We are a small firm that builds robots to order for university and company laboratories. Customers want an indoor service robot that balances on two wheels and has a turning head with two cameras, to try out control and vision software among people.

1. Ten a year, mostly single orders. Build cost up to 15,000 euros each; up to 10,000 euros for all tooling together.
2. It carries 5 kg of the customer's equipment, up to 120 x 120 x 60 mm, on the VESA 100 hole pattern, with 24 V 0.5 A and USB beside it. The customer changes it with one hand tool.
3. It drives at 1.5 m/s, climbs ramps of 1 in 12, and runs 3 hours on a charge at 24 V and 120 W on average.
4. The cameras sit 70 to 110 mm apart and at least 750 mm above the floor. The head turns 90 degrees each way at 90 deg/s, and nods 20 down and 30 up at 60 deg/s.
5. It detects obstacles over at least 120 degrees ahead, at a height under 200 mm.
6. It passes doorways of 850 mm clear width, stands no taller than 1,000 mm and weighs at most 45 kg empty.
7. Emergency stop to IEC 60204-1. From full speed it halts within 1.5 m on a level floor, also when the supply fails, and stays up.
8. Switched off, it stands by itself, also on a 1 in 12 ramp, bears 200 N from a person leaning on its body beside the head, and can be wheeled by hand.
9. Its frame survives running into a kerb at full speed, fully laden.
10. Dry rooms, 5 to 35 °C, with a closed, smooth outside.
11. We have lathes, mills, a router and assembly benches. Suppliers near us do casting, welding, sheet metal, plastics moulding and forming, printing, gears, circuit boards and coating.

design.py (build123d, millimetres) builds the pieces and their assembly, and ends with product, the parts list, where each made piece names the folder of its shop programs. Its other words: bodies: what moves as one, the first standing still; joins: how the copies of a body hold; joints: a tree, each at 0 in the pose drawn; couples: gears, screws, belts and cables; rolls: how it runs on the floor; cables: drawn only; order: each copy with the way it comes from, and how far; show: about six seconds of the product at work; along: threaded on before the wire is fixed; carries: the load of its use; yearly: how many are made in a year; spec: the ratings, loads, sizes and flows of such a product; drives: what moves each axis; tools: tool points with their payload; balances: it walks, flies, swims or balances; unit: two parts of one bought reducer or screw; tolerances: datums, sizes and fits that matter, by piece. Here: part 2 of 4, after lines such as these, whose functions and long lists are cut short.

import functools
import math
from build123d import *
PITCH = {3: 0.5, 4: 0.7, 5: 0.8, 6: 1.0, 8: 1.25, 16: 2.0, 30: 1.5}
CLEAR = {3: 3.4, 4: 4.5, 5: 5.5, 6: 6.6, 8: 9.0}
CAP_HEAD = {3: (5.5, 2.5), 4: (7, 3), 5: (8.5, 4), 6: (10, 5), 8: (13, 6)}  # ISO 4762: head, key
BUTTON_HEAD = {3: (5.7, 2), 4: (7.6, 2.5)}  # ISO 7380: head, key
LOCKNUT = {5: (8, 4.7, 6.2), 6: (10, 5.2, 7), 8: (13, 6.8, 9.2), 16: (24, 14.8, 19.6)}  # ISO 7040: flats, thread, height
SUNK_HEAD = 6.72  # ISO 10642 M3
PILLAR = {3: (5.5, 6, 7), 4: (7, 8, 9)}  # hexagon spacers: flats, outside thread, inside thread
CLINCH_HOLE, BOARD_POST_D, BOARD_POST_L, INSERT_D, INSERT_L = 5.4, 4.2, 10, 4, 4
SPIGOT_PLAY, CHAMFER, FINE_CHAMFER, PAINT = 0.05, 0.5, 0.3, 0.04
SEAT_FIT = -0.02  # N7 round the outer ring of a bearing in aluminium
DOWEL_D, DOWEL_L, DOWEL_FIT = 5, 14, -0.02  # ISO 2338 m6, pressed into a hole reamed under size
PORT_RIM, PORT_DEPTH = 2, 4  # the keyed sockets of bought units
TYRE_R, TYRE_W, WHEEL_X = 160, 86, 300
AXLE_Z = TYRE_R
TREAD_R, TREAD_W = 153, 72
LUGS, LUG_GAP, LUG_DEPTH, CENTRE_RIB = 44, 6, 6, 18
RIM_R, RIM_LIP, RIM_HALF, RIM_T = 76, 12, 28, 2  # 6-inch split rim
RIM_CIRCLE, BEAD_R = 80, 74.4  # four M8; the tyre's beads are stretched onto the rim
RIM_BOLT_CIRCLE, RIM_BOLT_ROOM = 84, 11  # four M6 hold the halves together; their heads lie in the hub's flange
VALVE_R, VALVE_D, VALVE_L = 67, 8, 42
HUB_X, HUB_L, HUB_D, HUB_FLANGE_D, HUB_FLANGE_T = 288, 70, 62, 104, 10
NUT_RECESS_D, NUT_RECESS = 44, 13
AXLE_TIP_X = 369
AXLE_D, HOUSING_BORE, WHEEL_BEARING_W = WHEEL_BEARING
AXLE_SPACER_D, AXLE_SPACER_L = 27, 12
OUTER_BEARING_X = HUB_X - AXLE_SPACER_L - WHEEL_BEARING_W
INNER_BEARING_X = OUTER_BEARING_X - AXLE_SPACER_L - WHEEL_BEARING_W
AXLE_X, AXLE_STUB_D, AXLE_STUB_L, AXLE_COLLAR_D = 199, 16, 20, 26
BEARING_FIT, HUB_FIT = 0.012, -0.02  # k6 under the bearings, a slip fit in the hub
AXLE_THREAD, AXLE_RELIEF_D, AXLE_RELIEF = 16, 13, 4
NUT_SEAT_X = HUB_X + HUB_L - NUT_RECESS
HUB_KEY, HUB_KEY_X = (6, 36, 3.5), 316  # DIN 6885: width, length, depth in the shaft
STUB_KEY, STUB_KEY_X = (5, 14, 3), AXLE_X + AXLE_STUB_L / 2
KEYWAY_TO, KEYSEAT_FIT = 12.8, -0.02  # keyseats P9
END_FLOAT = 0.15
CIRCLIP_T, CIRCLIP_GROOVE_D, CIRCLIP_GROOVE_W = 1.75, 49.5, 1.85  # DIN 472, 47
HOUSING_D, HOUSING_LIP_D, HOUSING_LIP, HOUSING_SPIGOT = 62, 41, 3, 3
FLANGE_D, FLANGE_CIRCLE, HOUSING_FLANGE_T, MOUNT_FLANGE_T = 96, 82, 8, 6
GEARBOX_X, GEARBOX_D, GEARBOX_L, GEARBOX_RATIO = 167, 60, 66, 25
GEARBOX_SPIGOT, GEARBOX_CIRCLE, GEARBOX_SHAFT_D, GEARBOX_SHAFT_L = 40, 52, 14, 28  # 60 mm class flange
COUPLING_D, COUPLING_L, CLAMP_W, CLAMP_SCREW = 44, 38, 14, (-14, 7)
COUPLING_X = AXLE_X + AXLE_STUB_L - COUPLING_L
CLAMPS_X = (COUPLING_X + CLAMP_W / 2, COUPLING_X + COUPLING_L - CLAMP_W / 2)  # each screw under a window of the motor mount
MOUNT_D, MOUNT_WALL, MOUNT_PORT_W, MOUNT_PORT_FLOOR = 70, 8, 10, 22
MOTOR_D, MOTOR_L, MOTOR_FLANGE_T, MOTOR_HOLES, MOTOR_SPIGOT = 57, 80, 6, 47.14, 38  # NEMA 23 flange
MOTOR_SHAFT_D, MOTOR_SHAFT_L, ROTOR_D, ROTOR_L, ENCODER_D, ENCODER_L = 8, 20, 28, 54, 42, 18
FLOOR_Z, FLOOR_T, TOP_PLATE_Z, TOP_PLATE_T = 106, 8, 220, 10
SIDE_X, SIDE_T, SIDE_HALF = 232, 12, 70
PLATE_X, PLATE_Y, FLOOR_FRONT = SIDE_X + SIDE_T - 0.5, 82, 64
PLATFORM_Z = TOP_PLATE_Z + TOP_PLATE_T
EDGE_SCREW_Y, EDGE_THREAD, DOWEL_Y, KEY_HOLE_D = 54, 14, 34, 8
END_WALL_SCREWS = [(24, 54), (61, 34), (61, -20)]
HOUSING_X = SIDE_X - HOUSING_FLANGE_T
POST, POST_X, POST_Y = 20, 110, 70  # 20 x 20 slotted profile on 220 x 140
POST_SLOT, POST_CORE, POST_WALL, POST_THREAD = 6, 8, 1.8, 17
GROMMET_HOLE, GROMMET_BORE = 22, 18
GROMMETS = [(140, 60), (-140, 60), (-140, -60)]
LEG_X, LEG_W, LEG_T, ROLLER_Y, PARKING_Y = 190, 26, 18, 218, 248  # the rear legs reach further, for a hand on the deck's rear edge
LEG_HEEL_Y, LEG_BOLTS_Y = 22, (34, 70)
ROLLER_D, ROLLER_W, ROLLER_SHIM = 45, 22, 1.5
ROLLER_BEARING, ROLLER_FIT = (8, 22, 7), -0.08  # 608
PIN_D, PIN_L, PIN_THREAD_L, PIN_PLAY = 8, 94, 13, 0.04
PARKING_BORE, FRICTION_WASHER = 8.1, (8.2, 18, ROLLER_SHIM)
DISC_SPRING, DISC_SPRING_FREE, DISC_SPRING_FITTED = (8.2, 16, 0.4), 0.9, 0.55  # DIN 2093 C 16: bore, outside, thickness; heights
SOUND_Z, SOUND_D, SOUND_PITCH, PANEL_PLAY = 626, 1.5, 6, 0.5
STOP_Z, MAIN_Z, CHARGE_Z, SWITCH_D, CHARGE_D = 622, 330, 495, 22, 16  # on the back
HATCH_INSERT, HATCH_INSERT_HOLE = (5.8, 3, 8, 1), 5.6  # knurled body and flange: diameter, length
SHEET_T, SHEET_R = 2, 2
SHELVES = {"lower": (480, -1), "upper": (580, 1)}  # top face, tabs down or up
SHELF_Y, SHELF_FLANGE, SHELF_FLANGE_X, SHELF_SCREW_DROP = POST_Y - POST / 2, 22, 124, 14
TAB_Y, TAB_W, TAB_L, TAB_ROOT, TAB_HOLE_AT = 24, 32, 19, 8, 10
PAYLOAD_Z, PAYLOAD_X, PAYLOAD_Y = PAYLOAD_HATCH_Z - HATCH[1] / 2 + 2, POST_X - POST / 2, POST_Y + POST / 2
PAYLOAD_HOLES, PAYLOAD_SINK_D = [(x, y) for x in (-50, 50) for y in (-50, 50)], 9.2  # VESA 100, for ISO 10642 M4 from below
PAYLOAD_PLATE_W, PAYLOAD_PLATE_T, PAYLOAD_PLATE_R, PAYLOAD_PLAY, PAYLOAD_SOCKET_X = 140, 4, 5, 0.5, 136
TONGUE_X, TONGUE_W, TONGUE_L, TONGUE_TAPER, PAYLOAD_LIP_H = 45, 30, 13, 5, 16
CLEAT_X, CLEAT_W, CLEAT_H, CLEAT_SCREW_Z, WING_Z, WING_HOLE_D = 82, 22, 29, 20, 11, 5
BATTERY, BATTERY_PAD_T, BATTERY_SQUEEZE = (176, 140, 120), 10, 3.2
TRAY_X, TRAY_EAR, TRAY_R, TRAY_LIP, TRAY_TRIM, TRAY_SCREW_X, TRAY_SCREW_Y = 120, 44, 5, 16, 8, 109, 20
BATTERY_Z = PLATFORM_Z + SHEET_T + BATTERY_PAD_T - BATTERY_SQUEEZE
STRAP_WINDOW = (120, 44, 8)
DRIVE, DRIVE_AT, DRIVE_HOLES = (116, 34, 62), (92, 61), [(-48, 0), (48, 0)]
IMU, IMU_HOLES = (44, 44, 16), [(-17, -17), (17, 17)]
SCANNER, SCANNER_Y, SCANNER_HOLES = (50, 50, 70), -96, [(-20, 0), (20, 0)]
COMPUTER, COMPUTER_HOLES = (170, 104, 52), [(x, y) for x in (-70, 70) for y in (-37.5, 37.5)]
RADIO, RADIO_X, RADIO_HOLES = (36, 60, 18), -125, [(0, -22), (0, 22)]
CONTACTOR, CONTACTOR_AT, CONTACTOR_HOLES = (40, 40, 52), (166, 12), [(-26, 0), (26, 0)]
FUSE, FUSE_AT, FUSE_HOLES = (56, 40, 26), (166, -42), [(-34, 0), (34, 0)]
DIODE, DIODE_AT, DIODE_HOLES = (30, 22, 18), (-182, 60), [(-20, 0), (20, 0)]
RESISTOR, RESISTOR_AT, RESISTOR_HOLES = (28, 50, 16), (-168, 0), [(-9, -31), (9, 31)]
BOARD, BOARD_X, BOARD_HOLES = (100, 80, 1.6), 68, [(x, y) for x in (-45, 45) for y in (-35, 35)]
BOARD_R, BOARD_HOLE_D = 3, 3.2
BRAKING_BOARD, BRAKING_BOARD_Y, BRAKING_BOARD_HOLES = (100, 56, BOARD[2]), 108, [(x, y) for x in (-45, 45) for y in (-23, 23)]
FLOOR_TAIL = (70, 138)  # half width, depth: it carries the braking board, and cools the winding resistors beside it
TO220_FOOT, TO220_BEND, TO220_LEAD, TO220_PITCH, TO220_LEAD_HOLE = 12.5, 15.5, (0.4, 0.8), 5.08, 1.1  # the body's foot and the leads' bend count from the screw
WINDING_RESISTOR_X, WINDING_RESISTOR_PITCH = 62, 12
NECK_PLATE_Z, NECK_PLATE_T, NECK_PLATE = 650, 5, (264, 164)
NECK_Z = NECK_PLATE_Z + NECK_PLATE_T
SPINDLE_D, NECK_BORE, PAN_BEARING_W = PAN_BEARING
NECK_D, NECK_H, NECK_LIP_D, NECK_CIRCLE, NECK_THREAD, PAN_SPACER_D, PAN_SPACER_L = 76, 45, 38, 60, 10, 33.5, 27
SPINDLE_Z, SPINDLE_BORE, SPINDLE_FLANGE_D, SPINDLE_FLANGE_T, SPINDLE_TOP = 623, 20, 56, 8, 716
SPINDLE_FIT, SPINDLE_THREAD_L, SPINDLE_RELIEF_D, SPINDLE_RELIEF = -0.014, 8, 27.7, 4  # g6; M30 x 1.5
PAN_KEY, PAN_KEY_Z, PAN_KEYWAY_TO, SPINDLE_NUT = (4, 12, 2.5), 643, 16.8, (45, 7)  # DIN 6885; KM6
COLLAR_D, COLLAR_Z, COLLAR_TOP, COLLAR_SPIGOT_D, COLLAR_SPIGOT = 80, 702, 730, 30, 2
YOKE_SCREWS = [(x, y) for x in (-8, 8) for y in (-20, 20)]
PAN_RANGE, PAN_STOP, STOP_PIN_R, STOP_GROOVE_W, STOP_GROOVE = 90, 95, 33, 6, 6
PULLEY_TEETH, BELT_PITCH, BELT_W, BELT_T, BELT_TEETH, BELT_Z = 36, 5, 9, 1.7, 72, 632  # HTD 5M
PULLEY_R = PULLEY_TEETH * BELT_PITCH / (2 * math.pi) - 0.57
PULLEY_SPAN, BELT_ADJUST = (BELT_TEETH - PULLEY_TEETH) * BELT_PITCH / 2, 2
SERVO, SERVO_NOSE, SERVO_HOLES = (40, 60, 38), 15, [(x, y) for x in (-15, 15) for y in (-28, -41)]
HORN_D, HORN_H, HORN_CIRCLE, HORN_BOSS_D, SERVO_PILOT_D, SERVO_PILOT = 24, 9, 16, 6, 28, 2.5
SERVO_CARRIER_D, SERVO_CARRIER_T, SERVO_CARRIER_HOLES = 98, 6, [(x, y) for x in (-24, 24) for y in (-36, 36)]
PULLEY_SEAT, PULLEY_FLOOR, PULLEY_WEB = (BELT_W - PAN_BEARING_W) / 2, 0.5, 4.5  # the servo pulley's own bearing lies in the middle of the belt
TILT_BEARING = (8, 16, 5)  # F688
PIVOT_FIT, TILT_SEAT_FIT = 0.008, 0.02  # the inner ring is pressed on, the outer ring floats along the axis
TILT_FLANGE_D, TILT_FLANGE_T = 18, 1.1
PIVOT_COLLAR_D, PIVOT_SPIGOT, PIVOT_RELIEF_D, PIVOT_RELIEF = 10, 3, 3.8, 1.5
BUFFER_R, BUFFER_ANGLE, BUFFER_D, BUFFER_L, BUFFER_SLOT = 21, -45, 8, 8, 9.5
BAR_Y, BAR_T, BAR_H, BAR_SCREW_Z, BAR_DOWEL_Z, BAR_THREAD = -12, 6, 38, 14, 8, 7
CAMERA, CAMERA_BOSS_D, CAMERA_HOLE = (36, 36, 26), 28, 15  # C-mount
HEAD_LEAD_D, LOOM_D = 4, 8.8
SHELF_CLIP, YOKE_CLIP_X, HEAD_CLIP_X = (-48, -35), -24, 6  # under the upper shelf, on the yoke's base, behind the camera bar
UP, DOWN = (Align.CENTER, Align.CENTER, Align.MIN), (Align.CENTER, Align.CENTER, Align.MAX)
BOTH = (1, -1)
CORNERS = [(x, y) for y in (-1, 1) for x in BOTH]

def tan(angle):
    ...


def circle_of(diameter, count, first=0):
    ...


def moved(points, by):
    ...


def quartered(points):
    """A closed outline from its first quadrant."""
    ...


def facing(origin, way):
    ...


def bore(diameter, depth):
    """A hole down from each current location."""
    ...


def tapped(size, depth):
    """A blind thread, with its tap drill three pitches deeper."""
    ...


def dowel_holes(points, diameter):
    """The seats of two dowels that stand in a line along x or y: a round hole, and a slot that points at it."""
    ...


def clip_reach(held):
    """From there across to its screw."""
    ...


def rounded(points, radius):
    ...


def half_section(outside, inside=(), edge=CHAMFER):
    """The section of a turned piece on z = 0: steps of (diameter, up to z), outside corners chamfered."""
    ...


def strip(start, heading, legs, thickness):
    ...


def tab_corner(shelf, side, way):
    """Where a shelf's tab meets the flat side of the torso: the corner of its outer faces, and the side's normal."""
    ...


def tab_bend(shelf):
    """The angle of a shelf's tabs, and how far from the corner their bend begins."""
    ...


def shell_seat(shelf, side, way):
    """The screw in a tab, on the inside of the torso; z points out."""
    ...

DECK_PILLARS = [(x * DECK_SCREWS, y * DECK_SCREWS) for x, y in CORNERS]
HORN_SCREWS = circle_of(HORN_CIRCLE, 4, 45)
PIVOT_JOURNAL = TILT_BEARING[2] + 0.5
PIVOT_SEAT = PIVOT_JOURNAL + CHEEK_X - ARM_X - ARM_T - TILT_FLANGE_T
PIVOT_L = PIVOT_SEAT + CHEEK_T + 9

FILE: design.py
def make_tilt_pivot():
    with BuildPart() as pivot:
        revolve(half_section([(TILT_BEARING[0] + PIVOT_FIT, PIVOT_JOURNAL), (PIVOT_COLLAR_D, PIVOT_SEAT), (HORN_BOSS_D - SPIGOT_PLAY, PIVOT_SEAT + PIVOT_SPIGOT),
                              (PIVOT_RELIEF_D, PIVOT_SEAT + PIVOT_SPIGOT + PIVOT_RELIEF), (5, PIVOT_L)], edge=0.4), Axis.Z)
    return pivot.part


# ---------------------------------------------------------------- neck

UPPER_BEARING_Z = NECK_Z + PAN_BEARING_W + PAN_SPACER_L
NECK_SCREWS = circle_of(NECK_CIRCLE, 4, 45)
STOP_ARC = PAN_STOP - math.degrees((STOP_GROOVE_W - DOWEL_D) / 2 / STOP_PIN_R)
STOP_PIN_Z = NECK_Z + NECK_H - STOP_GROOVE + 1
STOP_PIN_DEPTH = STOP_PIN_Z + DOWEL_L - COLLAR_Z + 1


def make_neck_housing():
    with BuildPart() as housing:
        revolve(half_section([(NECK_D, NECK_H)], [(NECK_BORE + SEAT_FIT, UPPER_BEARING_Z + PAN_BEARING_W + END_FLOAT - NECK_Z), (NECK_LIP_D, NECK_H)]), Axis.Z)
        with BuildSketch(Plane.XY.offset(NECK_H)):
            SlotArc(Edge.make_circle(STOP_PIN_R, start_angle=90 - STOP_ARC, end_angle=90 + STOP_ARC), STOP_GROOVE_W)
        extrude(amount=STOP_GROOVE, dir=(0, 0, -1), mode=Mode.SUBTRACT)
        with Locations(*(facing((x, y, 0), (0, 0, -1)) for x, y in NECK_SCREWS)):
            tapped(5, NECK_THREAD)
    return housing.part


def make_spindle():
    length = SPINDLE_TOP - SPINDLE_Z
    with BuildPart() as spindle:
        revolve(half_section([(SPINDLE_D + SPINDLE_FIT, SPINDLE_THREAD_L), (SPINDLE_RELIEF_D, SPINDLE_THREAD_L + SPINDLE_RELIEF),
                              (SPINDLE_D + SPINDLE_FIT, UPPER_BEARING_Z + PAN_BEARING_W - SPINDLE_Z), (PAN_SPACER_D, length - SPINDLE_FLANGE_T),
                              (SPINDLE_FLANGE_D - SPIGOT_PLAY, length)], [(SPINDLE_BORE, length)]), Axis.Z)
        with Locations(*((x, y, length) for x, y in YOKE_SCREWS)):
            bore(4, SPINDLE_FLANGE_T)
        extrude(Plane.XZ.offset(SPINDLE_D / 2) * Pos(0, PAN_KEY_Z - SPINDLE_Z) * keyseat(PAN_KEY, KEYSEAT_FIT), amount=-PAN_KEY[2], mode=Mode.SUBTRACT)
    return spindle.part


def make_pan_spacer():
    with BuildPart() as spacer:
        revolve(half_section([(PAN_SPACER_D, PAN_SPACER_L)], [(SPINDLE_D + 0.2, PAN_SPACER_L)], 0.3), Axis.Z)
    return spacer.part


def make_collar():
    height = COLLAR_TOP - COLLAR_Z
    with BuildPart() as collar:
        revolve(half_section([(COLLAR_D, height), (COLLAR_SPIGOT_D - SPIGOT_PLAY, height + COLLAR_SPIGOT)],
                             [(SPINDLE_FLANGE_D, SPINDLE_TOP - COLLAR_Z), (SPINDLE_BORE, height + COLLAR_SPIGOT)]), Axis.Z)
        with Locations(*YOKE_SCREWS):
            Hole(CLEAR[4] / 2)
        with Locations(facing((0, STOP_PIN_R, 0), (0, 0, -1))):
            bore(DOWEL_D + DOWEL_FIT, STOP_PIN_DEPTH)
    return collar.part


POSTS = [(x * POST_X, y * POST_Y) for x, y in CORNERS]
SERVO_CARRIER_Z, PAN_SERVO_Z = BELT_Z + PULLEY_SEAT, NECK_Z + SERVO_CARRIER_T
SERVO_CARRIER_SCREWS = moved(SERVO_CARRIER_HOLES, (-PULLEY_SPAN, 0))
SERVO_LEAD_HOLE = (-84, 66)
HORN_SPACER_L = PAN_SERVO_Z - HORN_H - BELT_Z - PULLEY_FLOOR


def pan_servo_seats():
    return [facing((x, -y, NECK_Z - SERVO_CARRIER_Z), (0, 0, -1)) for x, y in SERVO_HOLES]


def make_servo_carrier():  # its boss carries the servo pulley's bearing, so that the servo gives only torque
    height = PAN_SERVO_Z - SERVO_CARRIER_Z
    with BuildPart() as carrier:
        revolve(half_section([(SPINDLE_D + SPINDLE_FIT, PAN_BEARING_W + END_FLOAT), (PAN_SPACER_D, height - SERVO_CARRIER_T), (SERVO_CARRIER_D, height)],
                             [(HORN_D + 1, height - SERVO_PILOT - 0.5), (SERVO_PILOT_D, height)]), Axis.Z)
        with Locations(*pan_servo_seats()):
            CounterSinkHole(CLEAR[3] / 2, SUNK_HEAD / 2, SERVO_CARRIER_T, 90)
        with Locations(*((x, y, height) for x, y in SERVO_CARRIER_HOLES)):
            bore(4, SERVO_CARRIER_T)
    return carrier.part


def make_horn_spacer():
    with BuildPart() as spacer:
        revolve(half_section([(HORN_D, HORN_SPACER_L)], edge=FINE_CHAMFER), Axis.Z)
        with Locations((0, 0, HORN_SPACER_L)):
            CounterSinkHole(HORN_BOSS_D / 2, HORN_BOSS_D / 2 + CHAMFER, HORN_SPACER_L, 90)
        with Locations(*HORN_SCREWS):
            Hole(CLEAR[3] / 2)
    return spacer.part


def make_neck_plate():
    with BuildPart() as plate:
        with BuildSketch():
            RectangleRounded(*NECK_PLATE, 8)
            Circle(NECK_LIP_D / 2, mode=Mode.SUBTRACT)
            for places, diameter in ((POSTS, CLEAR[6]), (NECK_SCREWS, CLEAR[5]), ([SERVO_LEAD_HOLE], GROMMET_HOLE), (DECK_PILLARS, 4)):
                with Locations(*places):
                    Circle(diameter / 2, mode=Mode.SUBTRACT)
            for places, width in (([(-PULLEY_SPAN, 0)], PAN_SPACER_D + 0.5), (SERVO_CARRIER_SCREWS, CLEAR[4])):  # slots that tension the belt
                with Locations(*places):
                    SlotCenterToCenter(2 * BELT_ADJUST, width, mode=Mode.SUBTRACT)
            with Locations((84, 0)):
                RectangleRounded(44, 84, 8, mode=Mode.SUBTRACT)
        extrude(amount=NECK_PLATE_T)
    return plate.part



def keyseat(key, fit=0.0):
    width, length, depth = key
    with BuildSketch() as seat:
        SlotOverall(length, width + fit, rotation=90)
    return seat.sketch


def make_stub_axle():
    relief = NUT_SEAT_X - AXLE_RELIEF / 2 - AXLE_X
    with BuildPart() as axle:
        revolve(half_section([(AXLE_STUB_D, AXLE_STUB_L), (AXLE_COLLAR_D, INNER_BEARING_X - AXLE_X),
                              (AXLE_D + BEARING_FIT, OUTER_BEARING_X + WHEEL_BEARING_W - AXLE_X), (AXLE_D + HUB_FIT, relief),
                              (AXLE_RELIEF_D, relief + AXLE_RELIEF), (AXLE_THREAD, AXLE_TIP_X - AXLE_X)], edge=0.8), Axis.Z)
        for key, x, diameter in ((HUB_KEY, HUB_KEY_X, AXLE_D), (STUB_KEY, STUB_KEY_X, AXLE_STUB_D)):
            extrude(Plane.YZ.offset(diameter / 2) * Pos(0, x - AXLE_X) * keyseat(key, KEYSEAT_FIT), amount=-key[2], mode=Mode.SUBTRACT)
    return axle.part


def make_axle_spacer():
    with BuildPart() as spacer:
        revolve(half_section([(AXLE_SPACER_D, AXLE_SPACER_L)], [(AXLE_D + 0.2, AXLE_SPACER_L)], 0.3), Axis.Z)
    return spacer.part


FLANGE_SCREWS = circle_of(FLANGE_CIRCLE, 6, 30)
HOUSING_START = HOUSING_X - HOUSING_SPIGOT
CIRCLIP_GROOVE_Z = INNER_BEARING_X - END_FLOAT - CIRCLIP_GROOVE_W - HOUSING_START
HOUSING_SEAT_L = OUTER_BEARING_X + WHEEL_BEARING_W + END_FLOAT - HOUSING_START
HOUSING_L = OUTER_BEARING_X + WHEEL_BEARING_W + HOUSING_LIP - HOUSING_START


def make_bearing_housing():
    spigot = HOUSING_D - SPIGOT_PLAY
    with BuildPart() as housing:
        revolve(half_section([(spigot, HOUSING_SPIGOT), (FLANGE_D, HOUSING_SPIGOT + HOUSING_FLANGE_T), (spigot, HOUSING_L)],
                             [(HOUSING_BORE + SEAT_FIT, HOUSING_SEAT_L), (HOUSING_LIP_D, HOUSING_L)]), Axis.Z)
        with Locations((0, 0, CIRCLIP_GROOVE_Z)):
            Cylinder(CIRCLIP_GROOVE_D / 2, CIRCLIP_GROOVE_W, align=UP, mode=Mode.SUBTRACT)
        with Locations(*FLANGE_SCREWS):
            Hole(CLEAR[6] / 2)
    return housing.part


MOUNT_L = HOUSING_X - GEARBOX_X
GEARBOX_SCREWS = circle_of(GEARBOX_CIRCLE, 4, 45)


def make_motor_mount():
    with BuildPart() as mount:
        revolve(half_section([(MOUNT_D, MOUNT_L - MOUNT_FLANGE_T), (FLANGE_D, MOUNT_L)], [(GEARBOX_SPIGOT, MOUNT_WALL), (HOUSING_D, MOUNT_L)]), Axis.Z)
        with Locations(*FLANGE_SCREWS):
            Hole(CLEAR[6] / 2)
        with Locations(*GEARBOX_SCREWS):
            Hole(CLEAR[5] / 2)
        with Locations(*((0, MOUNT_PORT_FLOOR + MOUNT_D / 2, x - GEARBOX_X) for x in CLAMPS_X)):  # for the coupling's clamp screws and their key
            Box(MOUNT_D, MOUNT_D, MOUNT_PORT_W, mode=Mode.SUBTRACT)
    return mount.part


RIM_SCREWS, RIM_BOLTS = circle_of(RIM_CIRCLE, 4, 45), circle_of(RIM_BOLT_CIRCLE, 4)


def make_hub():
    with BuildPart() as hub:
        revolve(half_section([(HUB_FLANGE_D, HUB_FLANGE_T), (HUB_D, HUB_L)], [(AXLE_D, HUB_L - NUT_RECESS), (NUT_RECESS_D, HUB_L)], 0.8), Axis.Z)
        with Locations((KEYWAY_TO / 2, 0)):
            Box(KEYWAY_TO, HUB_KEY[0], HUB_L, align=UP, mode=Mode.SUBTRACT)
        with Locations(*RIM_SCREWS):
            Hole(8 / 2)
        with Locations(*RIM_BOLTS):
            Hole(RIM_BOLT_ROOM / 2)
    return hub.part



SIDE_MID_X = SIDE_X + SIDE_T / 2
EDGE_SCREWS = [(x * SIDE_MID_X, y * EDGE_SCREW_Y) for x, y in CORNERS]
DOWELS = [(x * SIDE_MID_X, y * DOWEL_Y) for x, y in CORNERS]
LEG_BOLTS = [(x * LEG_X, y * at) for x, y in CORNERS for at in LEG_BOLTS_Y]
DRIVE_SCREWS = [point for side in BOTH for point in moved(DRIVE_HOLES, (side * DRIVE_AT[0], DRIVE_AT[1]))]
BRAKING_BOARD_SCREWS = moved(BRAKING_BOARD_HOLES, (0, BRAKING_BOARD_Y))
WINDING_TABS, WINDING_LEADS = ([(side * x, k * WINDING_RESISTOR_PITCH) for side in BOTH for k in (1, 0, -1)] for x in (WINDING_RESISTOR_X, WINDING_RESISTOR_X - TO220_BEND))
WINDING_SCREWS = moved(WINDING_TABS, (0, BRAKING_BOARD_Y))
TRAY_SCREWS = [(x * TRAY_SCREW_X, y * TRAY_SCREW_Y) for x, y in CORNERS]
FOOT_SCREWS = moved(CONTACTOR_HOLES, CONTACTOR_AT) + moved(FUSE_HOLES, FUSE_AT) + moved(RESISTOR_HOLES, RESISTOR_AT) + moved(DIODE_HOLES, DIODE_AT)
KEY_HOLES = [(side * x, side * CLAMP_SCREW[0]) for side in BOTH for x in CLAMPS_X]  # over the couplings' clamp screws
PLATE_END = [(PLATE_X, SIDE_HALF), (218, SIDE_HALF), (206, PLATE_Y)]


SIDE_LOW, SIDE_HIGH, DOWEL_DEPTH = FLOOR_Z - AXLE_Z, TOP_PLATE_Z - AXLE_Z, DOWEL_L - FLOOR_T + 1
SIDE_WALL_SCREWS = [(side * y, z) for side in BOTH for y, z in END_WALL_SCREWS]
SIDE_DOWELS, SIDE_FOOT = [(side * DOWEL_Y, 0) for side in BOTH], Plane((0, SIDE_LOW, SIDE_T / 2), (1, 0, 0), (0, -1, 0))


def side_plate_seats():
    return [facing((side * EDGE_SCREW_Y, z, SIDE_T / 2), (0, z, 0)) for side in BOTH for z in (SIDE_LOW, SIDE_HIGH)]


def make_side_plate():
    with BuildPart() as plate:
        with Locations((0, (SIDE_LOW + SIDE_HIGH) / 2)):
            Box(2 * SIDE_HALF, SIDE_HIGH - SIDE_LOW, SIDE_T, align=UP)
        Hole(HOUSING_D / 2)
        chamfer(plate.edges().filter_by(GeomType.CIRCLE), CHAMFER)
        with Locations(*FLANGE_SCREWS):
            Hole(6 / 2)
        with Locations(*SIDE_WALL_SCREWS):
            Hole(4 / 2)
        with Locations(*side_plate_seats()):
            tapped(6, EDGE_THREAD)
        extrude(SIDE_FOOT * dowel_holes(SIDE_DOWELS, DOWEL_D), amount=DOWEL_DEPTH, dir=(0, 1, 0), mode=Mode.SUBTRACT)
    return plate.part


def make_floor_plate():
    outline, (half, depth) = quartered(PLATE_END), FLOOR_TAIL
    rear = [(half, PLATE_Y), (half, depth), (-half, depth), (-half, PLATE_Y)]
    front = [(-176, -PLATE_Y), (-156, -FLOOR_FRONT), (156, -FLOOR_FRONT), (176, -PLATE_Y)]
    with BuildPart() as plate:
        extrude(rounded(outline[:3] + rear + outline[3:9] + front + outline[9:], 4), amount=FLOOR_T)
        for places, diameter in ((EDGE_SCREWS, CLEAR[6]), (DOWELS, DOWEL_D + DOWEL_FIT), (LEG_BOLTS, CLEAR[8]), (DRIVE_SCREWS, CLEAR[4]), (IMU_HOLES, CLEAR[3]),
                                 (BRAKING_BOARD_SCREWS + WINDING_SCREWS, 3)):
            with Locations(*places):
                Hole(diameter / 2)
    return plate.part


def make_top_plate():
    nose = [(-60, -PLATE_Y), (-30, SCANNER_Y - 26), (30, SCANNER_Y - 26), (60, -PLATE_Y)]
    outline = quartered(PLATE_END)
    with BuildPart() as plate:
        extrude(rounded(outline[:9] + nose + outline[9:], 4), amount=TOP_PLATE_T)
        for places, diameter in ((EDGE_SCREWS + POSTS, CLEAR[6]), (GROMMETS, GROMMET_HOLE), (TRAY_SCREWS, 5), (FOOT_SCREWS, 4),
                                 (moved(SCANNER_HOLES, (0, SCANNER_Y)), CLEAR[3]), (KEY_HOLES, KEY_HOLE_D)):
            with Locations(*places):
                Hole(diameter / 2)
    return plate.part


def leg_bolt_seats(reach):
    return [facing((reach - y, -LEG_T / 2, 0), (0, -1, 0)) for y in LEG_BOLTS_Y]


def leg_bar(reach):
    """Drawn about its rollers' pin, on its side; the heel points to +x."""
    with BuildPart() as leg:
        with BuildSketch():
            Rectangle(reach - LEG_HEEL_Y, LEG_T, align=(Align.MIN, Align.CENTER))
            Circle(LEG_T / 2)
        extrude(amount=LEG_W / 2, both=True)
        Hole(PIN_D / 2)
        with Locations(*leg_bolt_seats(reach)):
            bore(8, LEG_T)
    return leg.part


def make_leg():
    return leg_bar(ROLLER_Y)


def make_parking_leg():
    return leg_bar(PARKING_Y)


def make_roller_pin():
    with BuildPart() as pin:
        revolve(half_section([(PIN_D - PIN_PLAY, PIN_L)], edge=0.8), Axis.Z)
    return pin.part


POST_L = NECK_PLATE_Z - PLATFORM_Z


def post_section():
    lip, floor, mouth = POST / 2 - POST_WALL, POST_CORE / 2, POST_SLOT / 2
    side = [(mouth, POST / 2 + 1), (mouth, lip), (5.5, lip), (5.5, floor + 2.8), (2.7, floor)]
    with BuildSketch() as slot:
        Polygon(*side[::-1], *((-x, y) for x, y in side), align=None)
    with BuildSketch() as section:
        RectangleRounded(POST, POST, 1.5)
        with PolarLocations(0, 4):
            add(slot.sketch, mode=Mode.SUBTRACT)
        Circle((6 - PITCH[6]) / 2, mode=Mode.SUBTRACT)
    return section.sketch


def post_cross_holes():
    shelves = [(top, Vector(0, 1, 0)) for top, _ in SHELVES.values()] + [(PAYLOAD_Z, Vector(1, 0, 0))]
    return [facing(way * (POST / 2) + Vector(0, 0, top - SHELF_SCREW_DROP - PLATFORM_Z), way) for top, way in shelves]


def make_post():
    with BuildPart() as post:
        extrude(post_section(), amount=POST_L)
        with Locations(facing((0, 0, 0), (0, 0, -1)), (0, 0, POST_L)):
            bore(6, POST_THREAD)
        with Locations(*post_cross_holes()):
            bore(CLEAR[4], POST)
    return post.part


# ---------------------------------------------------------------- shelves, tray and strap

def tab_root(shelf, side, way):
    """Where the bend of a tab begins, on the underside of its shelf; x points along the tab."""
    corner, normal = tab_corner(shelf, side, way)
    out = Vector(normal.X, normal.Y).normalized()
    return Plane(Vector(corner.X, corner.Y, -SHEET_T) - out * tab_bend(shelf)[1], out, out.cross(Vector(0, 0, 1)))


def shelf_web(shelf):
    end, bend = tab_root(shelf, 1, 1).origin.X - 5, SHELF_Y - SHEET_R - SHEET_T
    return quartered([(end, TAB_Y + TAB_W / 2 + 4), (SHELF_FLANGE_X + 4, bend - 3), (SHELF_FLANGE_X, bend - 3), (SHELF_FLANGE_X, bend)])


def shelf_body(shelf):
    top, turn = SHELVES[shelf]
    bend = SHELF_Y - SHEET_R - SHEET_T
    flange = [(-90, SHEET_R), SHELF_FLANGE - SHEET_R - SHEET_T]
    with BuildPart() as body:
        with BuildSketch():
            Polygon(*shelf_web(shelf), align=None)
        extrude(amount=-SHEET_T)
        for turned in (0, 180):
            extrude(Rot(Z=turned) * (Plane.YZ * strip((bend, -SHEET_T), 0, flange, SHEET_T)), amount=SHELF_FLANGE_X, both=True)
        for side, way in CORNERS:
            extrude(tab_root(shelf, side, way) * strip((-TAB_ROOT, 0), 0, [TAB_ROOT, (turn * tab_bend(shelf)[0], SHEET_R), TAB_L], SHEET_T), amount=TAB_W / 2, both=True)
            with Locations(Pos(Z=-top) * shell_seat(shelf, side, way), facing((side * POST_X, way * SHELF_Y, -SHELF_SCREW_DROP), (0, way, 0))):
                with Locations((0, 0, 1)):
                    bore(CLINCH_HOLE, SHEET_T + 2)
    return body.part


SHELF_EQUIPMENT = [(COMPUTER_HOLES, CLEAR[4]), (moved(RADIO_HOLES, (RADIO_X, 0)), CLEAR[3]), ([(PAYLOAD_SOCKET_X, 0)], CHARGE_D + PANEL_PLAY)]


def make_lower_shelf():
    with BuildPart() as shelf:
        add(shelf_body("lower"))
        for places, diameter in SHELF_EQUIPMENT:
            with Locations(*places):
                bore(diameter, SHEET_T)
    return shelf.part


BOARD_SCREWS = [point for side in BOTH for point in moved(BOARD_HOLES, (side * BOARD_X, 0))]

SHELF_CLIP_SCREW = (SHELF_CLIP[0], SHELF_CLIP[1] - clip_reach(LOOM_D))


def make_upper_shelf():
    with BuildPart() as shelf:
        add(shelf_body("upper"))
        bore(GROMMET_HOLE, SHEET_T)
        with Locations(*BOARD_SCREWS):
            bore(BOARD_POST_D, SHEET_T)
        with Locations(SHELF_CLIP_SCREW):
            bore(CLINCH_HOLE, SHEET_T)
    return shelf.part


PAYLOAD_FLANGE, PAYLOAD_WEB = SHELF_FLANGE - SHEET_R - SHEET_T, 2 * (PAYLOAD_X - SHEET_R - SHEET_T)
PAYLOAD_LEGS = [PAYLOAD_FLANGE, (90, SHEET_R), PAYLOAD_WEB, (90, SHEET_R), PAYLOAD_FLANGE]
CLEAT_Y = PAYLOAD_Y + SHEET_R + SHEET_T
CLEAT_LEGS, PAYLOAD_LIP_LEGS = ([(90, SHEET_R), height - SHEET_R] for height in (CLEAT_H, PAYLOAD_LIP_H))
TONGUE_WINDOW_W, TONGUE_WINDOW_Y, TONGUE_WINDOW_Z = TONGUE_W + 2 * PAYLOAD_PLAY, PAYLOAD_Y - SHEET_T, PAYLOAD_PLATE_T + PAYLOAD_PLAY
PAYLOAD_BEND_Y, PAYLOAD_BEND_Z = CLEAT_Y - PAYLOAD_PLATE_R, PAYLOAD_PLATE_R + PAYLOAD_PLATE_T


def cleat_seats():
    return [facing((side * CLEAT_X, CLEAT_Y, CLEAT_SCREW_Z), (0, 1, 0)) for side in BOTH]


def payload_shelf_seats():
    return [facing((x * PAYLOAD_X, y * POST_Y, -SHELF_SCREW_DROP), (x, 0, 0)) for x, y in CORNERS]


def make_payload_shelf():
    """A closed roof over the battery. The payload plate slides in between its two rear cleats, and hooks into its front lip."""
    with BuildPart() as shelf:
        extrude(Plane.XZ * strip((PAYLOAD_X, -SHELF_FLANGE), 90, PAYLOAD_LEGS, SHEET_T), amount=PAYLOAD_Y, both=True)
        extrude(Rot(Z=180) * (Plane.YZ * strip((PAYLOAD_Y, -SHEET_T), 0, PAYLOAD_LIP_LEGS, SHEET_T)), amount=CLEAT_X + CLEAT_W / 2, both=True)
        for side in BOTH:
            extrude(Plane.YZ.offset(side * CLEAT_X) * strip((PAYLOAD_Y, -SHEET_T), 0, CLEAT_LEGS, SHEET_T), amount=CLEAT_W / 2, both=True)
        with Locations(*((side * TONGUE_X, -TONGUE_WINDOW_Y, TONGUE_WINDOW_Z) for side in BOTH)):
            Box(TONGUE_WINDOW_W, TONGUE_L, PAYLOAD_LIP_H, align=(Align.CENTER, Align.MAX, Align.MAX), mode=Mode.SUBTRACT)
        with Locations(*payload_shelf_seats(), *cleat_seats()):
            bore(CLINCH_HOLE, SHEET_T)
    return shelf.part


def payload_bed():
    """The payload plate in front of its bend, with two tapered tongues."""
    front = PAYLOAD_PLAY - PAYLOAD_Y
    with BuildSketch() as bed:
        with Locations((0, front)):
            Rectangle(PAYLOAD_PLATE_W, PAYLOAD_BEND_Y - front, align=(Align.CENTER, Align.MIN))
        with Locations(*((side * TONGUE_X, front) for side in BOTH)):
            Rectangle(TONGUE_W, TONGUE_L, align=(Align.CENTER, Align.MAX))
        chamfer(bed.vertices().group_by(Axis.Y)[0], TONGUE_TAPER)
        fillet([v for v in bed.vertices() if v.Y < 0 and abs(v.X) > TONGUE_X + TONGUE_W / 2 + 1], TONGUE_TAPER)
    return bed.sketch


def payload_grip():
    """The payload plate's upright, from the end of its bend; the wings lie on the shelf's cleats."""
    with BuildSketch() as grip:
        Rectangle(PAYLOAD_PLATE_W, CLEAT_H - PAYLOAD_BEND_Z, align=(Align.CENTER, Align.MIN))
        with Locations((0, WING_Z - PAYLOAD_BEND_Z)):
            RectangleRounded(2 * CLEAT_X + CLEAT_W, CLEAT_H - WING_Z, 3, align=(Align.CENTER, Align.MIN))
        with Locations(*((side * CLEAT_X, CLEAT_SCREW_Z - PAYLOAD_BEND_Z) for side in BOTH)):
            Circle(WING_HOLE_D / 2, mode=Mode.SUBTRACT)
    return grip.sketch


def payload_seats():
    return [facing((x, y, 0), (0, 0, -1)) for x, y in PAYLOAD_HOLES]


def make_payload_plate():
    """The equipment is screwed to it on the bench, and goes in through the hatch with it."""
    with BuildPart() as plate:
        extrude(payload_bed(), amount=PAYLOAD_PLATE_T, dir=(0, 0, 1))
        extrude(Plane.YZ * strip((PAYLOAD_BEND_Y, 0), 0, [(90, PAYLOAD_PLATE_R)], PAYLOAD_PLATE_T), amount=PAYLOAD_PLATE_W / 2, both=True)
        extrude(Pos(0, CLEAT_Y, PAYLOAD_BEND_Z) * (Plane.XZ * payload_grip()), amount=PAYLOAD_PLATE_T, dir=(0, 1, 0))
        with Locations(*payload_seats()):
            CounterSinkHole(CLEAR[4] / 2, PAYLOAD_SINK_D / 2, PAYLOAD_PLATE_T, 90)
    return plate.part


def trim_slots():
    """The slots in which the battery slides to put the centre of gravity over the axle."""
    with BuildSketch() as slots:
        with Locations(*TRAY_SCREWS):
            SlotCenterToCenter(2 * TRAY_TRIM, CLEAR[5], rotation=90)
    return slots.sketch


TRAY_FLOOR = (BATTERY[0] / 2 - 2, BATTERY[1] / 2 + 0.5 - SHEET_R)
TRAY_LEGS = [TRAY_LIP, (90, SHEET_R), 2 * TRAY_FLOOR[1], (90, SHEET_R), TRAY_LIP]


def make_battery_tray():
    with BuildPart() as tray:
        extrude(Plane.YZ * strip((-TRAY_FLOOR[1] - SHEET_R - SHEET_T, SHEET_R + SHEET_T + TRAY_LIP), -90, TRAY_LEGS, SHEET_T), amount=TRAY_FLOOR[0], both=True)
        with BuildSketch():
            RectangleRounded(2 * TRAY_X, 2 * TRAY_EAR, TRAY_R)
        extrude(amount=SHEET_T)
        extrude(trim_slots(), amount=SHEET_T, mode=Mode.SUBTRACT)
    return tray.part


STRAP_H = BATTERY_Z + BATTERY[2] - PLATFORM_Z - SHEET_T
STRAP_TOP = BATTERY[0] + 1 - 2 * SHEET_R
STRAP_FOOT, STRAP_SIDE = TRAY_X - STRAP_TOP / 2 - 2 * SHEET_R - SHEET_T, STRAP_H - 2 * SHEET_R - SHEET_T
STRAP_LEGS = [STRAP_FOOT, (90, SHEET_R), STRAP_SIDE, (-90, SHEET_R), STRAP_TOP, (-90, SHEET_R), STRAP_SIDE, (90, SHEET_R), STRAP_FOOT]


def make_battery_strap():
    with BuildPart() as strap:
        extrude(Plane.XZ * strip((-TRAY_X, 0), 0, STRAP_LEGS, SHEET_T), amount=TRAY_EAR, both=True)
        extrude(trim_slots(), amount=SHEET_T, mode=Mode.SUBTRACT)
        with BuildSketch(Plane.XY.offset(STRAP_H)):
            RectangleRounded(*STRAP_WINDOW)
        extrude(amount=SHEET_T, mode=Mode.SUBTRACT)
    return strap.part


def make_battery_pad():
    with BuildPart() as pad:
        with BuildSketch():
            RectangleRounded(BATTERY[0] - 12, BATTERY[1] - 12, 6)
            RectangleRounded(BATTERY[0] - 60, BATTERY[1] - 60, 6, mode=Mode.SUBTRACT)
        extrude(amount=BATTERY_PAD_T)
    return pad.part


def bare_board(size=BOARD, holes=BOARD_HOLES):
    with BuildPart() as board:
        with BuildSketch():
            RectangleRounded(size[0], size[1], BOARD_R)
            with Locations(*holes):
                Circle(BOARD_HOLE_D / 2, mode=Mode.SUBTRACT)
        extrude(amount=size[2])
    return board.part


def make_power_board():
    return bare_board()


def make_control_board():
    return bare_board()


def make_braking_board():
    with BuildPart() as board:
        add(bare_board(BRAKING_BOARD, BRAKING_BOARD_HOLES))
        with Locations(*WINDING_LEADS):
            with GridLocations(0, TO220_PITCH, 1, 2):
                Hole(TO220_LEAD_HOLE / 2)
    return board.part


# ---------------------------------------------------------------- bought parts

def ring(inside, outside, height, edge=0.0):
    with BuildPart() as part:
        revolve(half_section([(outside, height)], [(inside, height)] if inside else (), edge), Axis.Z)
    return part.part


def hexagon(flats):
    with BuildSketch() as outline:
        RegularPolygon(flats / 2, 6, major_radius=False, rotation=30)
    return outline.sketch


@functools.cache
def make_cap_screw(size, length):
    head, key = CAP_HEAD[size]
    with BuildPart() as screw:
        Cylinder(head / 2, size, align=UP)
        chamfer(screw.edges().sort_by(Axis.Z)[-1], 0.08 * size)
        Cylinder(size / 2, length, align=DOWN)
        extrude(Pos(Z=size) * hexagon(key), amount=-0.55 * size, mode=Mode.SUBTRACT)
    return screw.part


@functools.cache
def make_button_screw(size, length):
    head, key = BUTTON_HEAD[size]
    height = 0.55 * size
    with BuildPart() as screw:
        with BuildSketch(Plane.XZ):
            with BuildLine():
                Polyline((0.4 * size, height), (0, height), (0, -length), (size / 2, -length), (size / 2, 0), (head / 2, 0), (head / 2, 0.15 * height))
                RadiusArc((head / 2, 0.15 * height), (0.4 * size, height), -0.6 * head)
            make_face()
        revolve(axis=Axis.Z)
        extrude(Pos(Z=height) * hexagon(key), amount=-0.6 * height, mode=Mode.SUBTRACT)
    return screw.part


def make_sunk_screw(length):
    with BuildPart() as screw:
        Cone(3 / 2, SUNK_HEAD / 2, (SUNK_HEAD - 3) / 2, align=DOWN)
        Cylinder(3 / 2, length, align=DOWN)
        extrude(hexagon(2), amount=-1.3, mode=Mode.SUBTRACT)
    return screw.part


def make_dowel(diameter=DOWEL_D, length=DOWEL_L):
    return ring(0, diameter, length, 0.1 * diameter)


def make_spindle_nut():
    with BuildPart() as nut:
        add(ring(SPINDLE_D, *SPINDLE_NUT, CHAMFER))
        with PolarLocations(SPINDLE_NUT[0] / 2, 4):
            Box(4, 5, SPINDLE_NUT[1], align=UP, mode=Mode.SUBTRACT)
    return nut.part


@functools.cache
def make_locknut(size):
    flats, thread, height = LOCKNUT[size]
    with BuildPart() as nut:
        extrude(hexagon(flats), amount=thread)
        Cone(flats / 2, flats / 2 + thread / tan(30), thread, align=UP, mode=Mode.INTERSECT)
        with Locations((0, 0, thread)):
            Cone(0.47 * flats, 0.4 * flats, height - thread, align=UP)
        Hole(size / 2)
    return nut.part


def make_clinch_nut():
    with BuildPart() as nut:
        Cylinder(7.9 / 2, 2, align=UP)
        Cylinder(CLINCH_HOLE / 2, 0.9, align=DOWN)
        Hole(4 / 2)
    return nut.part


def make_pillar(length, size=4):
    """A hexagon spacer, threaded outside at its foot and inside at its top."""
    flats, stud, depth = PILLAR[size]
    with BuildPart() as pillar:
        extrude(hexagon(flats), amount=length)
        Cylinder(size / 2, stud, align=DOWN)
        with Locations((0, 0, length)):
            bore(size, depth)
    return pillar.part


def make_disc_spring():
    """As fitted: its rim on z = 0."""
    hole, rim, thickness = DISC_SPRING
    with BuildPart() as spring:
        with BuildSketch(Plane.XZ):
            Polygon((rim / 2, 0), (rim / 2, thickness), (hole / 2, DISC_SPRING_FITTED), (hole / 2, DISC_SPRING_FITTED - thickness), align=None)
        revolve(axis=Axis.Z)
    return spring.part


def make_insert():
    with BuildPart() as insert:
        Cylinder(INSERT_D / 2, INSERT_L, align=DOWN)
        Hole(3 / 2)
    return insert.part


def make_hatch_insert():
    body, length, flange, thickness = HATCH_INSERT
    with BuildPart() as insert:
        Cylinder(body / 2, length, align=UP)
        Cylinder(flange / 2, thickness, align=DOWN)
        Hole(4 / 2)
    return insert.part


# The sockets of each unit: where, facing which way, for a lead of what diameter
ABOVE, BELOW, FRONT, REAR, LEFT, RIGHT = (0, 0, 1), (0, 0, -1), (0, -1, 0), (0, 1, 0), (1, 0, 0), (-1, 0, 0)
PORTS = {
    "motor": {"power": ((0, MOTOR_D / 2 + 5, 14 - MOTOR_L), REAR, 6), "encoder": ((0, ENCODER_D / 2 + 5, -MOTOR_L - ENCODER_L / 2), REAR, 4)},
    "drive": {**{name: ((x, -3, DRIVE[2]), ABOVE, d) for name, x, d in (("supply", 48, 7), ("signal", 24, 4), ("motor", 0, 6), ("encoder", -22, 4), ("resistor", -48, 4))},
              "windings": ((12.5, -3, DRIVE[2]), ABOVE, 4),  # the second row of the motor's twin terminals
              **{f"{name} {end}": ((way[0] * DRIVE[0] / 2, 0, z), way, d) for name, z, d in (("bus", 18, 7), ("link", 44, 4)) for end, way in (("left", LEFT), ("right", RIGHT))}},
    "inertial unit": {"in": ((0, -IMU[1] / 2, 8), FRONT, 4), "out": ((0, IMU[1] / 2, 8), REAR, 4)},
    "scanner": {"power": ((-SCANNER[0] / 2, 8, 18), RIGHT, 3), "data": ((-SCANNER[0] / 2, -8, 26), RIGHT, 4)},
    "battery": {"main": ((BATTERY[0] / 2, -52, 80), LEFT, 7), "charge": ((-BATTERY[0] / 2, 52, 80), RIGHT, 4)},
    "fuses": {name: ((x, y, FUSE[2]), ABOVE, d) for name, x, y, d in (("battery", -18, -10, 7), ("branch", 0, -10, 5), ("switch", -18, 10, 7), ("drives", 0, 10, 7), ("contactor", 18, 10, 7))},
    "contactor": {"main": ((10, 6, CONTACTOR[2]), ABOVE, 7), "coil": ((-12, 12, CONTACTOR[2]), ABOVE, 3)},
    "diode": {"in": ((-7, 0, DIODE[2]), ABOVE, 4), "out": ((7, 0, DIODE[2]), ABOVE, 4)},
    "resistor": {"in": ((0, RESISTOR[1] / 2, 10), REAR, 4)},
    "computer": {"power": ((COMPUTER[0] / 2, -30, 25), LEFT, 4), "payload": ((COMPUTER[0] / 2, 0, 42), LEFT, 3), "scanner": ((-COMPUTER[0] / 2, -40, 35), RIGHT, 4),
                 "serial": ((-70, -COMPUTER[1] / 2, 20), FRONT, 3), **{f"camera {side}": ((-8, SHELF_CLIP[1] + side * 7, COMPUTER[2]), ABOVE, 4) for side in BOTH}},
    "radio": {"in": ((0, RADIO[1] / 2, 9), REAR, 3)},
    "display": {"in": ((0, 0, -1.6), BELOW, 3)},
    "servo": {"tail": ((0, SERVO_NOSE - SERVO[1], -15), FRONT, 4), "back": ((-5, -28, -SERVO[2]), BELOW, 4)},
    "camera": {"in": ((0, 0, -CAMERA[2]), BELOW, 4)},
}


def add_port(point, way, lead):
    """A shrouded socket; a cut corner keys its plug."""
    place, half = facing(point, way), lead / 2 + 1.5
    with Locations(place):
        Box(2 * half + 3, 2 * half + 3, PORT_RIM, align=UP)
    with BuildSketch() as hollow:
        Polygon((half, half - 1.5), (half - 1.5, half), (-half, half), (-half, -half), (half, -half), align=None)
    extrude(place * Pos(Z=PORT_RIM) * hollow.sketch, amount=-PORT_DEPTH, mode=Mode.SUBTRACT)


def with_ports(body, name):
    with BuildPart() as unit:
        add(body)
        for socket in PORTS[name].values():
            add_port(*socket)
    return unit.part


def race(bearing):
    return bearing[0] + 0.32 * (bearing[1] - bearing[0])


def make_inner_ring(bearing):
    return ring(bearing[0], race(bearing), bearing[2], 0.3)


def make_outer_ring(bearing):
    return ring(race(bearing) + 0.55, bearing[1], bearing[2], 0.3)


def make_flanged_ring():
    with BuildPart() as outer:
        revolve(half_section([(TILT_FLANGE_D, TILT_FLANGE_T), (TILT_BEARING[1], TILT_BEARING[2])], [(race(TILT_BEARING) + 0.55, TILT_BEARING[2])], 0.2), Axis.Z)
    return outer.part


def make_circlip():
    with BuildPart() as clip:
        with BuildSketch():
            Circle(CIRCLIP_GROOVE_D / 2)
            with Locations((0, 0.8)):
                Circle(21.2, mode=Mode.SUBTRACT)
            with Locations((0, CIRCLIP_GROOVE_D / 2)):
                Rectangle(14, 14, mode=Mode.SUBTRACT)
        extrude(amount=CIRCLIP_T)
    return clip.part


def make_key(key):
    with BuildPart() as part:
        extrude(keyseat(key), amount=key[0])
    return part.part


def make_tyre():
    seat = RIM_HALF - 10
    with BuildPart() as tyre:
        with BuildSketch(Plane.XZ):
            with BuildLine():
                crest = ThreePointArc((TREAD_R + 2, TREAD_W / 2 - 4), (TYRE_R, 0), (TREAD_R + 2, 4 - TREAD_W / 2))
                inner = ThreePointArc((TREAD_R - 10, 29), (TYRE_R - 10, 0), (TREAD_R - 10, -29))
                for side, end in ((1, 0), (-1, 1)):
                    Polyline((RIM_R + RIM_LIP, side * (seat + 3)), (BEAD_R, side * seat), (BEAD_R, side * RIM_HALF), (RIM_R + RIM_LIP, side * RIM_HALF))
                    ThreePointArc((RIM_R + RIM_LIP, side * RIM_HALF), (125, side * TYRE_W / 2), (TREAD_R - 3, side * (TREAD_W / 2 + 1)))
                    RadiusArc((TREAD_R - 3, side * (TREAD_W / 2 + 1)), crest @ end, side * 10)
                    ThreePointArc((RIM_R + RIM_LIP, side * (seat + 3)), (122, side * (TYRE_W / 2 - 7)), inner @ end)
            make_face()
        revolve(axis=Axis.Z)
        with BuildPart(mode=Mode.PRIVATE) as gap:
            with BuildSketch(Plane.XZ):
                Polygon((TYRE_R - LUG_DEPTH + 1, CENTRE_RIB / 2), (TYRE_R + 2, CENTRE_RIB / 2 - 2), (TYRE_R + 2, TYRE_W / 2), (TREAD_R - 12, TYRE_W / 2),
                        (TREAD_R - 12, TREAD_W / 2 + 3), (TREAD_R - 3, TREAD_W / 2 - 7), align=None)
            extrude(amount=LUG_GAP / 2, both=True)
        with PolarLocations(0, LUGS):
            add([gap.part, Rot(Z=180 / LUGS) * Rot(X=180) * gap.part], mode=Mode.SUBTRACT)
    return tyre.part


def make_rim_half():
    dish, lip = HUB_FLANGE_D / 2 + 5, RIM_R + RIM_LIP
    with BuildPart() as rim:
        with BuildSketch(Plane.XZ):
            Polygon((HUB_D / 2 + 0.2, 0), (dish, 0), (RIM_R, 10), (RIM_R, RIM_HALF), (lip, RIM_HALF), (lip + 1.5, RIM_HALF + 5), (lip - 0.5, RIM_HALF + 5.5),
                    (lip - 1.5, RIM_HALF + RIM_T), (RIM_R - RIM_T, RIM_HALF + RIM_T), (RIM_R - RIM_T, 11.2), (dish - 0.5, RIM_T), (HUB_D / 2 + 0.2, RIM_T), align=None)
        revolve(axis=Axis.Z)
        with Locations(*RIM_SCREWS):
            Hole(CLEAR[8] / 2)
        with Locations(*RIM_BOLTS):
            Hole(CLEAR[6] / 2)
        with Locations((VALVE_R, 0)):
            Hole(VALVE_D / 2)
    return rim.part


def make_valve():
    with BuildPart() as valve:
        revolve(half_section([(VALVE_D + 0.25, 16), (7.7, VALVE_L)]), Axis.Z)
    return valve.part


def plain_roller(hole):
    with BuildPart() as roller:
        Cylinder(ROLLER_D / 2, ROLLER_W, align=UP)
        fillet(roller.edges().filter_by(GeomType.CIRCLE), 6)
        Hole(hole / 2)
    return roller.part


def make_parking_roller():
    return plain_roller(PARKING_BORE)


def make_roller():
    with BuildPart() as roller:
        add(plain_roller(ROLLER_BEARING[1] - 4))
        with Locations(facing((0, 0, 0), (0, 0, -1)), (0, 0, ROLLER_W)):
            bore(ROLLER_BEARING[1] + ROLLER_FIT, ROLLER_BEARING[2])
    return roller.part


CLAMP_SEATS = [(*CLAMP_SCREW, x - COUPLING_X) for x in CLAMPS_X]


def make_coupling():
    step = AXLE_X - COUPLING_X - 1
    with BuildPart() as coupling:
        revolve(half_section([(COUPLING_D, CLAMP_W), (COUPLING_D - 3, COUPLING_L - CLAMP_W), (COUPLING_D, COUPLING_L)],
                             [(GEARBOX_SHAFT_D, step), (AXLE_STUB_D, COUPLING_L)]), Axis.Z)
        for diameter, z, length in ((GEARBOX_SHAFT_D, 0, step), (AXLE_STUB_D, step, COUPLING_L - step)):
            with Locations(((diameter / 2 + 2.3) / 2, 0, z)):
                Box(diameter / 2 + 2.3, STUB_KEY[0], length, align=UP, mode=Mode.SUBTRACT)
        with Locations(*((-COUPLING_D / 2, 0, z) for _, _, z in CLAMP_SEATS)):
            Box(COUPLING_D, 1.5, CLAMP_W + 1, mode=Mode.SUBTRACT)
        with Locations(*((-COUPLING_D / 2, 0, z) for z in (CLAMP_W + 1, COUPLING_L - CLAMP_W - 1))):
            Box(COUPLING_D, COUPLING_D, 1, mode=Mode.SUBTRACT)
        with Locations(*(facing(seat, (0, 1, 0)) for seat in CLAMP_SEATS)):
            Cylinder(4, COUPLING_D / 2, align=UP, mode=Mode.SUBTRACT)
            bore(CLEAR[4], CLAMP_SCREW[1])
            bore(4, COUPLING_D)
    return coupling.part


MOTOR_SCREWS = [(x * MOTOR_HOLES / 2, y * MOTOR_HOLES / 2) for x, y in CORNERS]
SUN_L, CARRIER_D, CARRIER_L, MOTOR_FLAT = 34, 44, 24, 1


def make_gearbox_housing():
    """On its output face, z = 0."""
    with BuildPart() as housing:
        Cylinder(GEARBOX_D / 2, GEARBOX_L, align=DOWN)
        Cylinder((GEARBOX_SPIGOT - SPIGOT_PLAY) / 2, 3, align=UP)
        with BuildSketch(Plane.XY.offset(-GEARBOX_L)):
            RectangleRounded(GEARBOX_D, GEARBOX_D, 6)
        extrude(amount=16)
        Hole(17.4 / 2)
        with Locations(facing((0, 0, -GEARBOX_L), (0, 0, -1))):
            bore(MOTOR_SPIGOT, SUN_L + 3)
            with Locations(*MOTOR_SCREWS):
                bore(4, 10)
        with Locations((0, 0, SUN_L + 3 - GEARBOX_L)):
            Cylinder(CARRIER_D / 2 + 0.2, CARRIER_L + 0.4, align=UP, mode=Mode.SUBTRACT)
        with Locations(*GEARBOX_SCREWS):
            bore(5, 10)
    return housing.part


def make_gearbox_output():
    with BuildPart() as output:
        with Locations((0, 0, SUN_L + 3.2 - GEARBOX_L)):
            Cylinder(CARRIER_D / 2, CARRIER_L, align=UP)
            Cylinder(17 / 2, GEARBOX_L - SUN_L + 1, align=UP)
        Cylinder(GEARBOX_SHAFT_D / 2, GEARBOX_SHAFT_L, align=UP)
        extrude(Plane.YZ.offset(GEARBOX_SHAFT_D / 2 - STUB_KEY[2]) * Pos(0, GEARBOX_SHAFT_L - 9) * keyseat(STUB_KEY), amount=STUB_KEY[0])
    return output.part


def make_gearbox_input():
    with BuildPart() as sun:
        with Locations((0, 0, 3 - GEARBOX_L)):
            Cylinder(MOTOR_SPIGOT / 2 - 0.2, SUN_L - 0.2, align=UP)
            Cylinder(MOTOR_SHAFT_D / 2, MOTOR_SHAFT_L, align=UP, mode=Mode.SUBTRACT)
            with Locations((MOTOR_SHAFT_D / 2, 0)):
                Box(2 * MOTOR_FLAT, MOTOR_SHAFT_D, MOTOR_SHAFT_L, align=UP)
    return sun.part


def make_motor_stator():
    """On its flange, z = 0, with the encoder on its tail."""
    with BuildPart() as stator:
        Cylinder(MOTOR_D / 2, MOTOR_L, align=DOWN)
        Cylinder(ENCODER_D / 2, MOTOR_L + ENCODER_L, align=DOWN)
        Cylinder((MOTOR_SPIGOT - SPIGOT_PLAY) / 2, 2, align=UP)
        with BuildSketch():
            RectangleRounded(GEARBOX_D, GEARBOX_D, 6)
            with Locations(*MOTOR_SCREWS):
                Circle(CLEAR[4] / 2, mode=Mode.SUBTRACT)
        extrude(amount=-MOTOR_FLANGE_T)
        with Locations((0, MOTOR_D / 2, 14 - MOTOR_L), (0, ENCODER_D / 2, -MOTOR_L - ENCODER_L / 2)):
            Box(14, 10, 12)
        with Locations((0, 0, 2)):
            bore(MOTOR_SHAFT_D + 0.1, MOTOR_L + ENCODER_L - 2)
        with Locations((0, 0, -MOTOR_L / 2)):
            Cylinder(ROTOR_D / 2 + 0.5, ROTOR_L + 0.4, mode=Mode.SUBTRACT)
    return with_ports(stator.part, "motor")


def make_motor_rotor():
    with BuildPart() as rotor:
        with Locations((0, 0, MOTOR_SHAFT_L)):
            Cylinder(MOTOR_SHAFT_D / 2, MOTOR_SHAFT_L + MOTOR_L + ENCODER_L - 6, align=DOWN)
        with Locations((0, 0, -MOTOR_L / 2)):
            Cylinder(ROTOR_D / 2, ROTOR_L)
        with Locations((MOTOR_SHAFT_D / 2, 0, 2.5)):
            Box(2 * MOTOR_FLAT, MOTOR_SHAFT_D, MOTOR_SHAFT_L, align=UP, mode=Mode.SUBTRACT)
    return rotor.part


def make_servo_case():
    with BuildPart() as case:
        with BuildSketch():
            with Locations((0, SERVO_NOSE - SERVO[1] / 2)):
                RectangleRounded(SERVO[0], SERVO[1], 4)
        extrude(amount=-SERVO[2])
        add(ring(HORN_D + 0.6, SERVO_PILOT_D - SPIGOT_PLAY, SERVO_PILOT))
        bore(10.1, 12)
        with Locations(*SERVO_HOLES):
            bore(3, 7)
    return with_ports(case.part, "servo")


def make_servo_horn():
    with BuildPart() as horn:
        with Locations((0, 0, 0.3)):
            Cylinder(HORN_D / 2, HORN_H - 0.3, align=UP)
            Cylinder(10 / 2, 12, align=DOWN)
        with Locations((0, 0, HORN_H)):
            Cylinder((HORN_BOSS_D - SPIGOT_PLAY) / 2, 2, align=UP)
            with Locations(*HORN_SCREWS):
                bore(3, 7)
    return horn.part


PULLEY_RIM = 0.5


def toothed_wheel(flange_z):
    """An HTD pulley with one flange; the belt's lower edge lies on z = 0. The two flanges lie on opposite sides, so that the belt slides on straight."""
    with BuildPart() as wheel:
        with BuildSketch(Plane.XY.offset(-PULLEY_RIM)):
            Circle(PULLEY_R)
            with PolarLocations(PULLEY_R - 0.6, PULLEY_TEETH):
                Circle(1.55, mode=Mode.SUBTRACT)
        extrude(amount=BELT_W + 2 * PULLEY_RIM)
        with Locations((0, 0, flange_z)):
            Cylinder(PULLEY_R + 2.5, 1, align=UP)
    return wheel.part


def make_spindle_pulley():
    with BuildPart() as pulley:
        add(toothed_wheel(BELT_W + PULLEY_RIM))
        Cylinder(21, NECK_PLATE_Z - 2 - BELT_Z, align=UP)
        Cylinder(PAN_SPACER_D / 2, NECK_Z - BELT_Z, align=UP)
        Hole(SPINDLE_D / 2)
        with Locations((0, -PAN_KEYWAY_TO / 2, -PULLEY_RIM)):
            Box(PAN_KEY[0], PAN_KEYWAY_TO, NECK_Z - BELT_Z + PULLEY_RIM, align=UP, mode=Mode.SUBTRACT)
    return pulley.part


def make_servo_pulley():
    with BuildPart() as pulley:
        add(toothed_wheel(-PULLEY_RIM - 1))
        with Locations((0, 0, PULLEY_FLOOR)):
            Cylinder(21, PULLEY_WEB, align=DOWN)
            Cylinder(NECK_LIP_D / 2, BELT_W, align=UP, mode=Mode.SUBTRACT)
        with Locations((0, 0, PULLEY_SEAT)):
            Cylinder((NECK_BORE + SEAT_FIT) / 2, BELT_W, align=UP, mode=Mode.SUBTRACT)
        with Locations(*HORN_SCREWS):
            Hole(CLEAR[3] / 2)
    return pulley.part


def make_belt():
    with BuildPart() as belt:
        with BuildSketch():
            SlotCenterToCenter(PULLEY_SPAN, 2 * (PULLEY_R + BELT_T))
            SlotCenterToCenter(PULLEY_SPAN, 2 * PULLEY_R, mode=Mode.SUBTRACT)
        extrude(amount=BELT_W)
    return belt.part


def make_buffer():
    return ring(DOWEL_D - 0.2, BUFFER_D, BUFFER_L)


CAMERA_HOLES = [(x * CAMERA_HOLE, y * CAMERA_HOLE) for x, y in CORNERS]
C_MOUNT = 25.4  # 1-32 UN


def make_camera():
    with BuildPart() as camera:
        Box(*CAMERA, align=DOWN)
        Cylinder((CAMERA_BOSS_D - SPIGOT_PLAY) / 2, BAR_T + 0.3, align=UP)
        with Locations(*CAMERA_HOLES):
            bore(3, 6)
        with Locations((0, 0, BAR_T + 0.3)):
            bore(C_MOUNT, 10)
    return with_ports(camera.part, "camera")
